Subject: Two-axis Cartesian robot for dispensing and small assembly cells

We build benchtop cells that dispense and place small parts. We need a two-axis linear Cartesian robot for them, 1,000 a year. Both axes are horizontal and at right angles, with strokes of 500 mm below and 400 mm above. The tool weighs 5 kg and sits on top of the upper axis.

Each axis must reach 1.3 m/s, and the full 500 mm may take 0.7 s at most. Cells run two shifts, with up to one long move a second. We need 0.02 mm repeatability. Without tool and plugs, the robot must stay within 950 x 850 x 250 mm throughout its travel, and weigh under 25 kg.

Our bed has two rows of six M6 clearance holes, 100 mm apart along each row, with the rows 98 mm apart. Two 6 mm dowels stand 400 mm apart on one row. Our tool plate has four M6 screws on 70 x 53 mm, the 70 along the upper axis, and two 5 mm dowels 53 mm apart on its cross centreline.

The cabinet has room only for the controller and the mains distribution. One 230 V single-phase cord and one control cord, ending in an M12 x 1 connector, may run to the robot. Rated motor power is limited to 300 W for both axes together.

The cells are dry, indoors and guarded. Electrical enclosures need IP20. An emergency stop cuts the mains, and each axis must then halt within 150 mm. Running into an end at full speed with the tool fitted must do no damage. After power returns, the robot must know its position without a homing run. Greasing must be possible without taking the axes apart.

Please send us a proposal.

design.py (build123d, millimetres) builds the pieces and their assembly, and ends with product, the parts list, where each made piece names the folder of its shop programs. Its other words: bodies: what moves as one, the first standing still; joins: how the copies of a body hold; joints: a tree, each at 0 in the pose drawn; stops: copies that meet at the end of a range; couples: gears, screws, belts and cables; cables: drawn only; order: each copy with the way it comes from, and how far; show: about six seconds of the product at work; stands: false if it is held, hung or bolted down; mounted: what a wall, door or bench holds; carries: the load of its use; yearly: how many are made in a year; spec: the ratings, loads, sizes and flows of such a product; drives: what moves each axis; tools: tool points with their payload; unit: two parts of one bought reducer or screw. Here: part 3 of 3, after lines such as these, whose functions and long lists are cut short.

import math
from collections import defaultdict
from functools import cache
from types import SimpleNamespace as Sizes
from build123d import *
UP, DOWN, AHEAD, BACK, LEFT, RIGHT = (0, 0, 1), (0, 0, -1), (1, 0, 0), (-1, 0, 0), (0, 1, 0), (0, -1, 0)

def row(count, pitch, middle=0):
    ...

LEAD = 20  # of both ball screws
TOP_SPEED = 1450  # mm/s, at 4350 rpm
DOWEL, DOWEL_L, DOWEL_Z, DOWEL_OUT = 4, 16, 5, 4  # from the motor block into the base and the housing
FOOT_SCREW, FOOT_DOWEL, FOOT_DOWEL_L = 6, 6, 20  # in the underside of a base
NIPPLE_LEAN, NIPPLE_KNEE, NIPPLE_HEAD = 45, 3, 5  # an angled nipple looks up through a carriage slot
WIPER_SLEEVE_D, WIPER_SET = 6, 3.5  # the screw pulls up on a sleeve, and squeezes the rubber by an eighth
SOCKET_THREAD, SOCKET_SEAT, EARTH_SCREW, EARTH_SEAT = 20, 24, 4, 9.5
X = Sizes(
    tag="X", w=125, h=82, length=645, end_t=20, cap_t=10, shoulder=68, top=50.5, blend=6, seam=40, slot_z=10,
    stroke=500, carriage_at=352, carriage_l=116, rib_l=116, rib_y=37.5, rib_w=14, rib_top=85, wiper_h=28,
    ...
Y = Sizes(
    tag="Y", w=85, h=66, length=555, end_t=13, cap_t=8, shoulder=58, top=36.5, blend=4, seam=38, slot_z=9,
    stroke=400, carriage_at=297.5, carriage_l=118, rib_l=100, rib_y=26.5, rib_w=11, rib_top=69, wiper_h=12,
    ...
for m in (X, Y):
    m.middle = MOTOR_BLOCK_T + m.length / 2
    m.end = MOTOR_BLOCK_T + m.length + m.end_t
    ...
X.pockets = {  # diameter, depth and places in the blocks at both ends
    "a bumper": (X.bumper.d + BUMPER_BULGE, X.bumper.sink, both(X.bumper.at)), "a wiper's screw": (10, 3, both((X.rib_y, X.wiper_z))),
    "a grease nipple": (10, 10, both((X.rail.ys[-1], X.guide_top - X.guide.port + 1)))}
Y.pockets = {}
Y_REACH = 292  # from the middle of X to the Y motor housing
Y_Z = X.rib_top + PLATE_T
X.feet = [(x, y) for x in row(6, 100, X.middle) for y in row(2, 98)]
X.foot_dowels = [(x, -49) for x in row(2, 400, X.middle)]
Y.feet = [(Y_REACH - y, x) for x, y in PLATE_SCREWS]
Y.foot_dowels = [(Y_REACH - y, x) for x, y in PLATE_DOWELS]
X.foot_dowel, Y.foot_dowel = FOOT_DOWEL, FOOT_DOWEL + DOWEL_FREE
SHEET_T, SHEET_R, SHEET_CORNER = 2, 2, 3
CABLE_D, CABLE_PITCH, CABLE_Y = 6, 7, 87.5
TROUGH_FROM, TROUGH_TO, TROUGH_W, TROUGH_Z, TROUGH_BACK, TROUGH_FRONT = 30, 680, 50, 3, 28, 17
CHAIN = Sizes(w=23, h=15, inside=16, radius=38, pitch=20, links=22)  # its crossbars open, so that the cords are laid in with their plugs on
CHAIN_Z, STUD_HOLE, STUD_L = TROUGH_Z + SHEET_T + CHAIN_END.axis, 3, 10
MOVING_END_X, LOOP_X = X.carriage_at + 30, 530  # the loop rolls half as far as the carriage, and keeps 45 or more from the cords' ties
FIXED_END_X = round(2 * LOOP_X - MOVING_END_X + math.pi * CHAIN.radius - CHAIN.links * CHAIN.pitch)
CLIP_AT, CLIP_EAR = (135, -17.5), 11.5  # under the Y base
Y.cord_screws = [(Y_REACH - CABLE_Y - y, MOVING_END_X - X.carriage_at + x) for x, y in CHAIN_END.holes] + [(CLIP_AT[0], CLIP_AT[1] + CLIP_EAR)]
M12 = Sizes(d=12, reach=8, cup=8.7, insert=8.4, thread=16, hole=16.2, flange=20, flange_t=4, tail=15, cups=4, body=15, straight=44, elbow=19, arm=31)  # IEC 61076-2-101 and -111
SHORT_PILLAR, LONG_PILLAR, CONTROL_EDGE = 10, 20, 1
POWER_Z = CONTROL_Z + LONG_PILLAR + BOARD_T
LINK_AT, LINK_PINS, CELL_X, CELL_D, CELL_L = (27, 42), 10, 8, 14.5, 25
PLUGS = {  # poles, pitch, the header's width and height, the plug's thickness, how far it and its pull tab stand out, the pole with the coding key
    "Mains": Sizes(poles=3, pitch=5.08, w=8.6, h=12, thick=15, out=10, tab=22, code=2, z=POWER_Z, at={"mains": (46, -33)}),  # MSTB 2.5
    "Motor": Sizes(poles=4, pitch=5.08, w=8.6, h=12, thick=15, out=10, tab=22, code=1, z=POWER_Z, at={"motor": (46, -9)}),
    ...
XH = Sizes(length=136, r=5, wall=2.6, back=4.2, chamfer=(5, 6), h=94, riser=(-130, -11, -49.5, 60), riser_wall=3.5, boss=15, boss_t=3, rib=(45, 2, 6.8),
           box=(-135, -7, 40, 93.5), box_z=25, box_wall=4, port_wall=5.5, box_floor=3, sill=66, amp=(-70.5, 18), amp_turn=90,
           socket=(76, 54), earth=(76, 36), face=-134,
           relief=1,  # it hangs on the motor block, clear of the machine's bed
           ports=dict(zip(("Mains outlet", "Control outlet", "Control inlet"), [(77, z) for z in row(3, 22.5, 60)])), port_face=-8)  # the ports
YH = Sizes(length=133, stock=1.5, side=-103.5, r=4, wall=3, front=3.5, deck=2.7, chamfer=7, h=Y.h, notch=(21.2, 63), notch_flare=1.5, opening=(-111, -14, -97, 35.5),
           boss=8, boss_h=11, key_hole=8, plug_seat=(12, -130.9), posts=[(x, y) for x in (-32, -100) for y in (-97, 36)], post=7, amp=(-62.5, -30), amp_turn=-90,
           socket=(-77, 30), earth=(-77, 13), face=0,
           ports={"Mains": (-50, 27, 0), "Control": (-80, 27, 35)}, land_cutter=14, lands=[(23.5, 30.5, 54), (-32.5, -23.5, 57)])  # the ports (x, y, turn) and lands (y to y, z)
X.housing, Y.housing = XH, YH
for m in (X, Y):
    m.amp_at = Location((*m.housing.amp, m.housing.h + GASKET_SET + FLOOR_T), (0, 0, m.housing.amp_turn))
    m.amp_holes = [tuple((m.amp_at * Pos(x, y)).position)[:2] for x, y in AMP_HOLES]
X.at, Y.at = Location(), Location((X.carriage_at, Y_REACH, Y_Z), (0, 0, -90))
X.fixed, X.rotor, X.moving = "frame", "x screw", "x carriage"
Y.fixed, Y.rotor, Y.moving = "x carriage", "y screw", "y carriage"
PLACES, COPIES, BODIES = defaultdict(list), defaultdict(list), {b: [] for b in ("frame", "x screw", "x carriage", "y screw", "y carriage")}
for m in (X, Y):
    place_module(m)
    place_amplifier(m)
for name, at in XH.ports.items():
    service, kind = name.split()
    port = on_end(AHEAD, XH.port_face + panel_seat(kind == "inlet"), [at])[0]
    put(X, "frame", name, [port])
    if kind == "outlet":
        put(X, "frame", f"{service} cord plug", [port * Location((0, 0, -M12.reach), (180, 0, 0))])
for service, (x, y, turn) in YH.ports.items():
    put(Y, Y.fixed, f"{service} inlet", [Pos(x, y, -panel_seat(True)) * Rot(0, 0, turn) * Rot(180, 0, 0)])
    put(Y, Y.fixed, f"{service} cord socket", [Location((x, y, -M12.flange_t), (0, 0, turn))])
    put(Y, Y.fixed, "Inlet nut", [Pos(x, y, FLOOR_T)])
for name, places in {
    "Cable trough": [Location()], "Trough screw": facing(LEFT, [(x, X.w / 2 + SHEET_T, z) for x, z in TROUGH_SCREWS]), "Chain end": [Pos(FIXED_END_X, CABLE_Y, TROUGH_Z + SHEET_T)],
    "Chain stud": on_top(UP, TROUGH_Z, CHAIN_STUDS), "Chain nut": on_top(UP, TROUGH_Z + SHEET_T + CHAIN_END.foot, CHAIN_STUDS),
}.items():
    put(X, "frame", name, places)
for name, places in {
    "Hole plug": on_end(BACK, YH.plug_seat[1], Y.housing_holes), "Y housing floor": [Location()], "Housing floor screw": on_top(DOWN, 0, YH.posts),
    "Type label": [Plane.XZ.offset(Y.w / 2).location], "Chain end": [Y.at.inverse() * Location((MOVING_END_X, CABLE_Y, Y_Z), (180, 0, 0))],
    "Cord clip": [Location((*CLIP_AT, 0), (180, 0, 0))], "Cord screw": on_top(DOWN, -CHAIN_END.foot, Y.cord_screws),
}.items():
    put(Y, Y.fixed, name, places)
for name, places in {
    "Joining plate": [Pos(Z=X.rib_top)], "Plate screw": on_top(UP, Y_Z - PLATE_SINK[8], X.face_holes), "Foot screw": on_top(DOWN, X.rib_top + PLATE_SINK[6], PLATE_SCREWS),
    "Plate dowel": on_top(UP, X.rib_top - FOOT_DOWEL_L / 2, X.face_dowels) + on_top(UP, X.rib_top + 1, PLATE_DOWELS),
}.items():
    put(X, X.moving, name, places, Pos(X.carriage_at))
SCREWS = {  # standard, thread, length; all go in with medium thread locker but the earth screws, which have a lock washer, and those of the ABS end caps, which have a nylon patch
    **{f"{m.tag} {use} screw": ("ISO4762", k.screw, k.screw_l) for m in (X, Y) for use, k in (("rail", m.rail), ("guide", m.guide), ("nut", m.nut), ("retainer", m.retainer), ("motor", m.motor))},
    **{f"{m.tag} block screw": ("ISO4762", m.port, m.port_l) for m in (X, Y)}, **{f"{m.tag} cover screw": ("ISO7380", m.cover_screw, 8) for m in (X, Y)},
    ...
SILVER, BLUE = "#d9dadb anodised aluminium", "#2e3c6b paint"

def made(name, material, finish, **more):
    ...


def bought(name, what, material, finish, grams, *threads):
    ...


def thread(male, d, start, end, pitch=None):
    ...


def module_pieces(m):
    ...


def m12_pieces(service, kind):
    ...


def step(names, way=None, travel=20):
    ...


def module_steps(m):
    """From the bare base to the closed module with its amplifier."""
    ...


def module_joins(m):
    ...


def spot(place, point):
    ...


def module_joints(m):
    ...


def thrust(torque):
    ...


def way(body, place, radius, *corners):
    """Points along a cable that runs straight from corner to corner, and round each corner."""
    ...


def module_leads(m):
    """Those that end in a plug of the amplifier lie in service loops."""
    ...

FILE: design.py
def trailing_cord(service, colour, lane, x_corners, y_corners):
    """From its outlet on the X housing along the trough, through the chain, and under the Y base to its inlet in the floor of the Y housing."""
    y, run, to_y = row(2, CABLE_PITCH, CABLE_Y)[lane], row(2, CABLE_PITCH, CLIP_AT[1])[lane], Y.at.inverse()
    floor, high, under, bend = TROUGH_Z + SHEET_T + CABLE_D / 2, CHAIN_Z + 2 * CHAIN.radius, -CABLE_D / 2 - 0.1, 3.1 * CABLE_D
    plug_end, at, (x, across, turn) = XH.port_face + M12.flange_t - M12.reach + M12.straight, XH.ports[f"{service} outlet"], YH.ports[service]
    elbow = Location((x, across, -M12.flange_t - M12.elbow), (0, 0, turn))
    lower = way("frame", X.at, bend, (plug_end, *at), (plug_end + 20, *at), *[(x, y, floor) for x in x_corners], (FIXED_END_X - 35, y, CHAIN_Z), (LOOP_X, y, CHAIN_Z))
    upper = way(Y.fixed, Y.at, bend, tuple((to_y * Pos(LOOP_X, y, high)).position), (Y_REACH - y, run, high - Y_Z), (CLIP_AT[0] + 15, run, under), (CLIP_AT[0] - 20, run, under), *y_corners,
                *[tuple((elbow * Pos(M12.arm + out)).position) for out in (12, 0)])
    return {"d": CABLE_D, "finish": f"{colour} rubber", "through": lower + upper}


def energy_chain():
    lower, upper = [[(x, CABLE_Y, z) for x in xs] for xs, z in (((FIXED_END_X, LOOP_X), CHAIN_Z), ((LOOP_X, MOVING_END_X), CHAIN_Z + 2 * CHAIN.radius))]
    return {"d": CHAIN.h, "finish": "black plastic", "through": way("frame", X.at, 0, *lower) + way(X.moving, X.at, 0, *upper)}


of_x, of_y = [{name: names for (tag, name), names in COPIES.items() if tag == m.tag} for m in (X, Y)]
product = {
    "name": "Two-axis Cartesian robot",
    "yearly": 1000,
    "pieces": {
        **module_pieces(X), **module_pieces(Y),
        **made("Y housing floor", "aluminium 5052-H32", BLUE), **made("Joining plate", "aluminium 6061-T6", SILVER), **made("Amp case", "aluminium A380", BLUE),
        **made("Amp floor", "aluminium 5052-H32", BLUE), **made("Amp gasket", "rubber NBR", "black rubber"),
        **made("Status panel", "PET", "#b9bec8 plastic"), **made("Rating plate", "PET", "#dcdcdc plastic"),
        **made("Power board", "FR4", "green"), **made("Control board", "FR4", "green"),
        **made("Cable trough", "aluminium 5052-H32", SILVER), **made("Type label", "PET", "#f2f2f2 plastic"),
        **m12_pieces("Mains", "S coded, 2 poles and earth, 630 V 12 A"), **m12_pieces("Control", "A coded, 8 poles, 30 V 2 A"),
        **bought("X socket", "mains inlet M20, 2 poles and leading earth, 250 V 10 A", "PA6-GF30", "black plastic", 16, thread(True, SOCKET_THREAD, [0, 0, 0], [0, 0, -6])),
        **bought("Blanking plug", "screw plug M20 x 1.5 with hexagon socket", "PA6-GF30", "black plastic", 3, thread(True, SOCKET_THREAD, [0, 0, 0], [0, 0, -6])),
        **bought("Inlet nut", "lock nut M16 x 1.5 for panel connectors", "brass", "nickel", 2.8, thread(False, M12.thread, [0, 0, 0], [0, 0, 3])),
        **bought("Chain end", f"end bracket with tie comb for an energy chain {CHAIN.w} x {CHAIN.h}, radius {CHAIN.radius}, {CHAIN.links} links of {CHAIN.pitch}", "PA6-GF30", "black plastic", 5),
        **bought("Cord clip", f"saddle clip for two cords of {CABLE_D} mm", "PA6", "black plastic", 0.8),
        **bought("Angled nipple", f"grease nipple M3, ball head at {NIPPLE_LEAN} degrees, set by its shim", "brass", "nickel", 1.2, thread(True, 3, [0, 0, 0], [0, 0, -4])),
        **bought("Grease nipple", "grease nipple M3, ball head", "brass", "nickel", 0.5, thread(True, 3, [0, 0, 0], [0, 0, -4])),
        **bought("Hole plug", "hole plug 8 mm, flat head 11, panel 0.8 to 2.5", "PA66", "black plastic", 0.33),
        **bought("Wiper sleeve", f"spacer sleeve 4.3 x {WIPER_SLEEVE_D} x {WIPER_SET}", "steel", "zinc steel", 0.4),
        **bought("Earth washer", "spring lock washer M4, DIN 127 B, 4.1 x 7.6 x 0.9", "zinc steel", "zinc steel", 0.2),
        **bought("Braking resistor", "thick-film resistor 220 ohm 100 W, TO-247 with insulated back, 17 W at most here", "epoxy", "black plastic", 5),
        **bought("Earth terminal", "angled crimp ring terminal M4, 0.5-1.5 mm2", "copper", "tin", 0.7),
        **bought("Power lens", "snap-in panel lens 8 mm", "PC", "#3d5238 plastic", 0.4), **bought("Status lens", "snap-in panel lens 5 mm", "PC", "#3d5238 plastic", 0.2),
        **bought("Power module", "three-phase IGBT power module STGIPS10C60-H with over-current trip, 600 V 10 A, loss 6 W", "epoxy", "black plastic", 13),
        **bought("Thermal pad", "thermal pad 44 x 22 x 0.5, 3 W/mK, self-adhesive", "silicone", "grey rubber", 1.3),
        **{name: entry for name, length in (("Long pillar", LONG_PILLAR), ("Short pillar", SHORT_PILLAR)) for entry in
           bought(name, f"brass pillar M3 x {length}, male and female", "brass", "brass", length * 0.22,
                  thread(True, 3, [0, 0, 0], [0, 0, -6]), thread(False, 3, [0, 0, length], [0, 0, length - 6])).values()},
        **bought("Link header", f"stacking pin header 2 x {LINK_PINS}, 2.54 mm", "PBT-GF30", "black plastic", 2.5), **bought("Link socket", f"pin socket 2 x {LINK_PINS}, 2.54 mm", "PBT-GF30", "black plastic", 1.5),
        **bought("Encoder cell", "primary lithium cell ER14250 3.6 V with lead", "steel", "#d8b23a plastic", 10), **bought("Cell clip", "self-adhesive clip for 14.5 mm", "PA6", "white plastic", 1),
        **{name: entry for kind, k in PLUGS.items() for half in ("header", "plug") for name, entry in
           bought(f"{kind} {half}", f"keyed {half}, {k.poles} poles at {k.pitch} mm, {'320 V 12 A' if k.z == POWER_Z else '2 A'}", "PA6 V0",
                  "green plastic" if k.z == POWER_Z else "white plastic", round(0.012 * k.poles * k.pitch * k.h, 1)).items()},
        "Block dowel": {"bought": f"ISO2338 {DOWEL}x{DOWEL_L}"}, "Plate dowel": {"bought": f"ISO2338 {FOOT_DOWEL}x{FOOT_DOWEL_L}"},
        "Chain stud": {"bought": f"STUD M3x{STUD_L}"}, "Chain nut": {"bought": "ISO10511 M3"}, "Earth nut": {"bought": "ISO4032 M4"}, "Stop washer": {"bought": "ISO7089 M4"},
        **{name: {"bought": f"{standard} M{d}x{length}", "finish": "blackened steel" if standard == "ISO4762" or name == "Wiper screw" else "zinc steel"} for name, (standard, d, length) in SCREWS.items()},
    },
    "bodies": BODIES,
    "joins": [*module_joins(X), *module_joins(Y), *[[c, "X carriage-1", "press"] for c in of_x["Plate dowel"][:2]], *[[c, "Joining plate-1", "press"] for c in of_x["Plate dowel"][2:]],
              *[[c, "Y housing-1", "snap"] for c in of_y["Hole plug"]], *[[c, "Cable trough-1", "press"] for c in of_x["Chain stud"]], ["Type label-1", "Y base-1", "glue"]],
    "joints": [*module_joints(X), *module_joints(Y)],  # from bumper to bumper; the controller's limits lie 3 inside on X, 5.5 on Y
    "stops": [{"joint": m.tag.lower(), "at": end, "between": [f"{m.tag} carriage-1", bumper_copy]} for m in (X, Y) for end, bumper_copy in zip(module_joints(m)[0]["range"], COPIES[m.tag, "# bumper"][::2])],
    "couples": [{"follows": m.rotor, "drive": m.tag.lower(), "ratio": -360 / LEAD, "between": [f"{m.tag} ball screw-1", f"{m.tag} ball nut-1"], "unit": True} for m in (X, Y)],
    "drives": [{"joint": m.tag.lower(), "by": [f"{m.tag} motor-1", f"{m.tag} motor shaft-1"], "rated": thrust(m.motor.rated), "peak": thrust(m.motor.peak), "speed": TOP_SPEED, "brake": False} for m in (X, Y)],
    "tools": [{"on": "Y carriage-1", "at": spot(Y.at, (Y.carriage_at, 0, Y.rib_top)), "payload_kg": 5}],
    # Supply, from the distribution unit in the cabinet to the two inlets on the X housing, and on to Y by two cordsets:
    #   230 V AC, 2.6 A, 7.5 A peak, with earth, behind the unit's 10 A breaker: wires of 1 mm2 loop it from the X socket to the mains outlet, so that none of Y's current crosses a board.
    #     Each power board fuses it (T4AH) and rectifies it to a 325 V bus. Above 377 V a chopper burns the braking energy, up to 11 J a stop, in a fused resistor on the finned roof;
    #     410 V or 10.8 A shut the bridge. Without the mains the bus falls under 60 V in 25 s; a neon lamp beside the mains plug shows its charge.
    #   24 V DC, 0.4 A, by the control inlet: each control board fuses it, and makes 5 V for its encoder and 3.3 V from that; each power board makes an isolated 15 V from it for its gates
    #     and its chopper. It stays alive in an emergency stop.
    #   24 V ENABLE, 40 mA, through the stop button's circuit, by the same inlet: it holds each amplifier's brake relay open and frees its gates. The emergency stop drops it, and opens two
    #     contactors in the distribution unit; the relays then short the motors through resistors, which stops X from top speed in about 90 mm. So does any trip, or the loss of 24 V.
    #   3.6 V, 50 uA: a cell under each amplifier keeps its encoder's count of turns, through a resistor and a diode.
    # X motor (1.6 A, 4.9 A peak) and Y motor (0.9 A, 2.7 A peak): the 10 A power module of their amplifier, by the orange lead; encoders: the control board's RS-485 port, by the blue lead.
    # The plug in the Y amplifier's control output carries the network's terminating resistors.
    # Earth: wires from the X socket to the X stud, and from there by the mains cord to the Y stud; a core of each mains and motor lead, and a screw of each power board.
    # Neither axis has a holding brake, a limit switch or a fan. Each line is one sheathed cable with all its cores.
    "cables": [
        *module_leads(X), *module_leads(Y), energy_chain(),
        trailing_cord("Mains", "black", 0, (130, 290), []), trailing_cord("Control", "grey", 1, (190, 290), [(0, 46, -M12.flange_t - M12.elbow)]),
    ],
    # the leads come made up with their connectors; last of all the chain is snapped into its ends, and the cords are laid in it, tied and plugged in. The steps name solid pieces only
    "order": [
        *module_steps(X),
        {"group": "trough", "steps": [step(["Cable trough-1"]), step(of_x["Chain stud"], DOWN)]}, step(["@trough"], LEFT, 60), step(of_x["Trough screw"], LEFT),
        step(of_x["Chain end"], UP), step(of_x["Chain nut"], UP), step(of_x["Plate dowel"][:2], UP),
        {"group": "upper module", "steps": [
            *module_steps(Y), step(["Type label-1"], BACK),
            {"group": "plate", "steps": [step(["Joining plate-1"]), step(of_x["Plate dowel"][2:], UP)]}, step(["@plate"], DOWN, 30), step(of_x["Foot screw"], DOWN),
            step(["Mains cord socket-1"], DOWN), step(["Control cord socket-1"], DOWN), step(of_y["Chain end"] + of_y["Cord clip"], DOWN), step(of_y["Cord screw"], DOWN)]},
        step(["@upper module"], UP, 120), step(of_x["Plate screw"], UP, 30), step(["Mains cord plug-1", "Control cord plug-1"], AHEAD),
    ],
    "show": [{"move": {"x": -250, "y": -195}, "seconds": 1.2}, {"move": {"x": 235}, "seconds": 1.3}, {"move": {"y": 195}, "seconds": 1.1}, {"move": {"x": -250}, "seconds": 1.3},
             {"move": {"x": 0, "y": 0}, "seconds": 1.1}],
    "stands": False, "mounted": ["X base-1"],
    "carries": [{"on": ["Y carriage-1"], "newtons": 50}],
    # IP20 holds for the amplifiers and housings; the carriage slots are open, so the robot works behind a guard
    "spec": {"grams": 18500, "volts": 230, "watts": 300, "ip": 20,
             "mates": [["Control inlet-1", "M12x1"]]},  # the cord from the controller's cabinet screws onto it
}
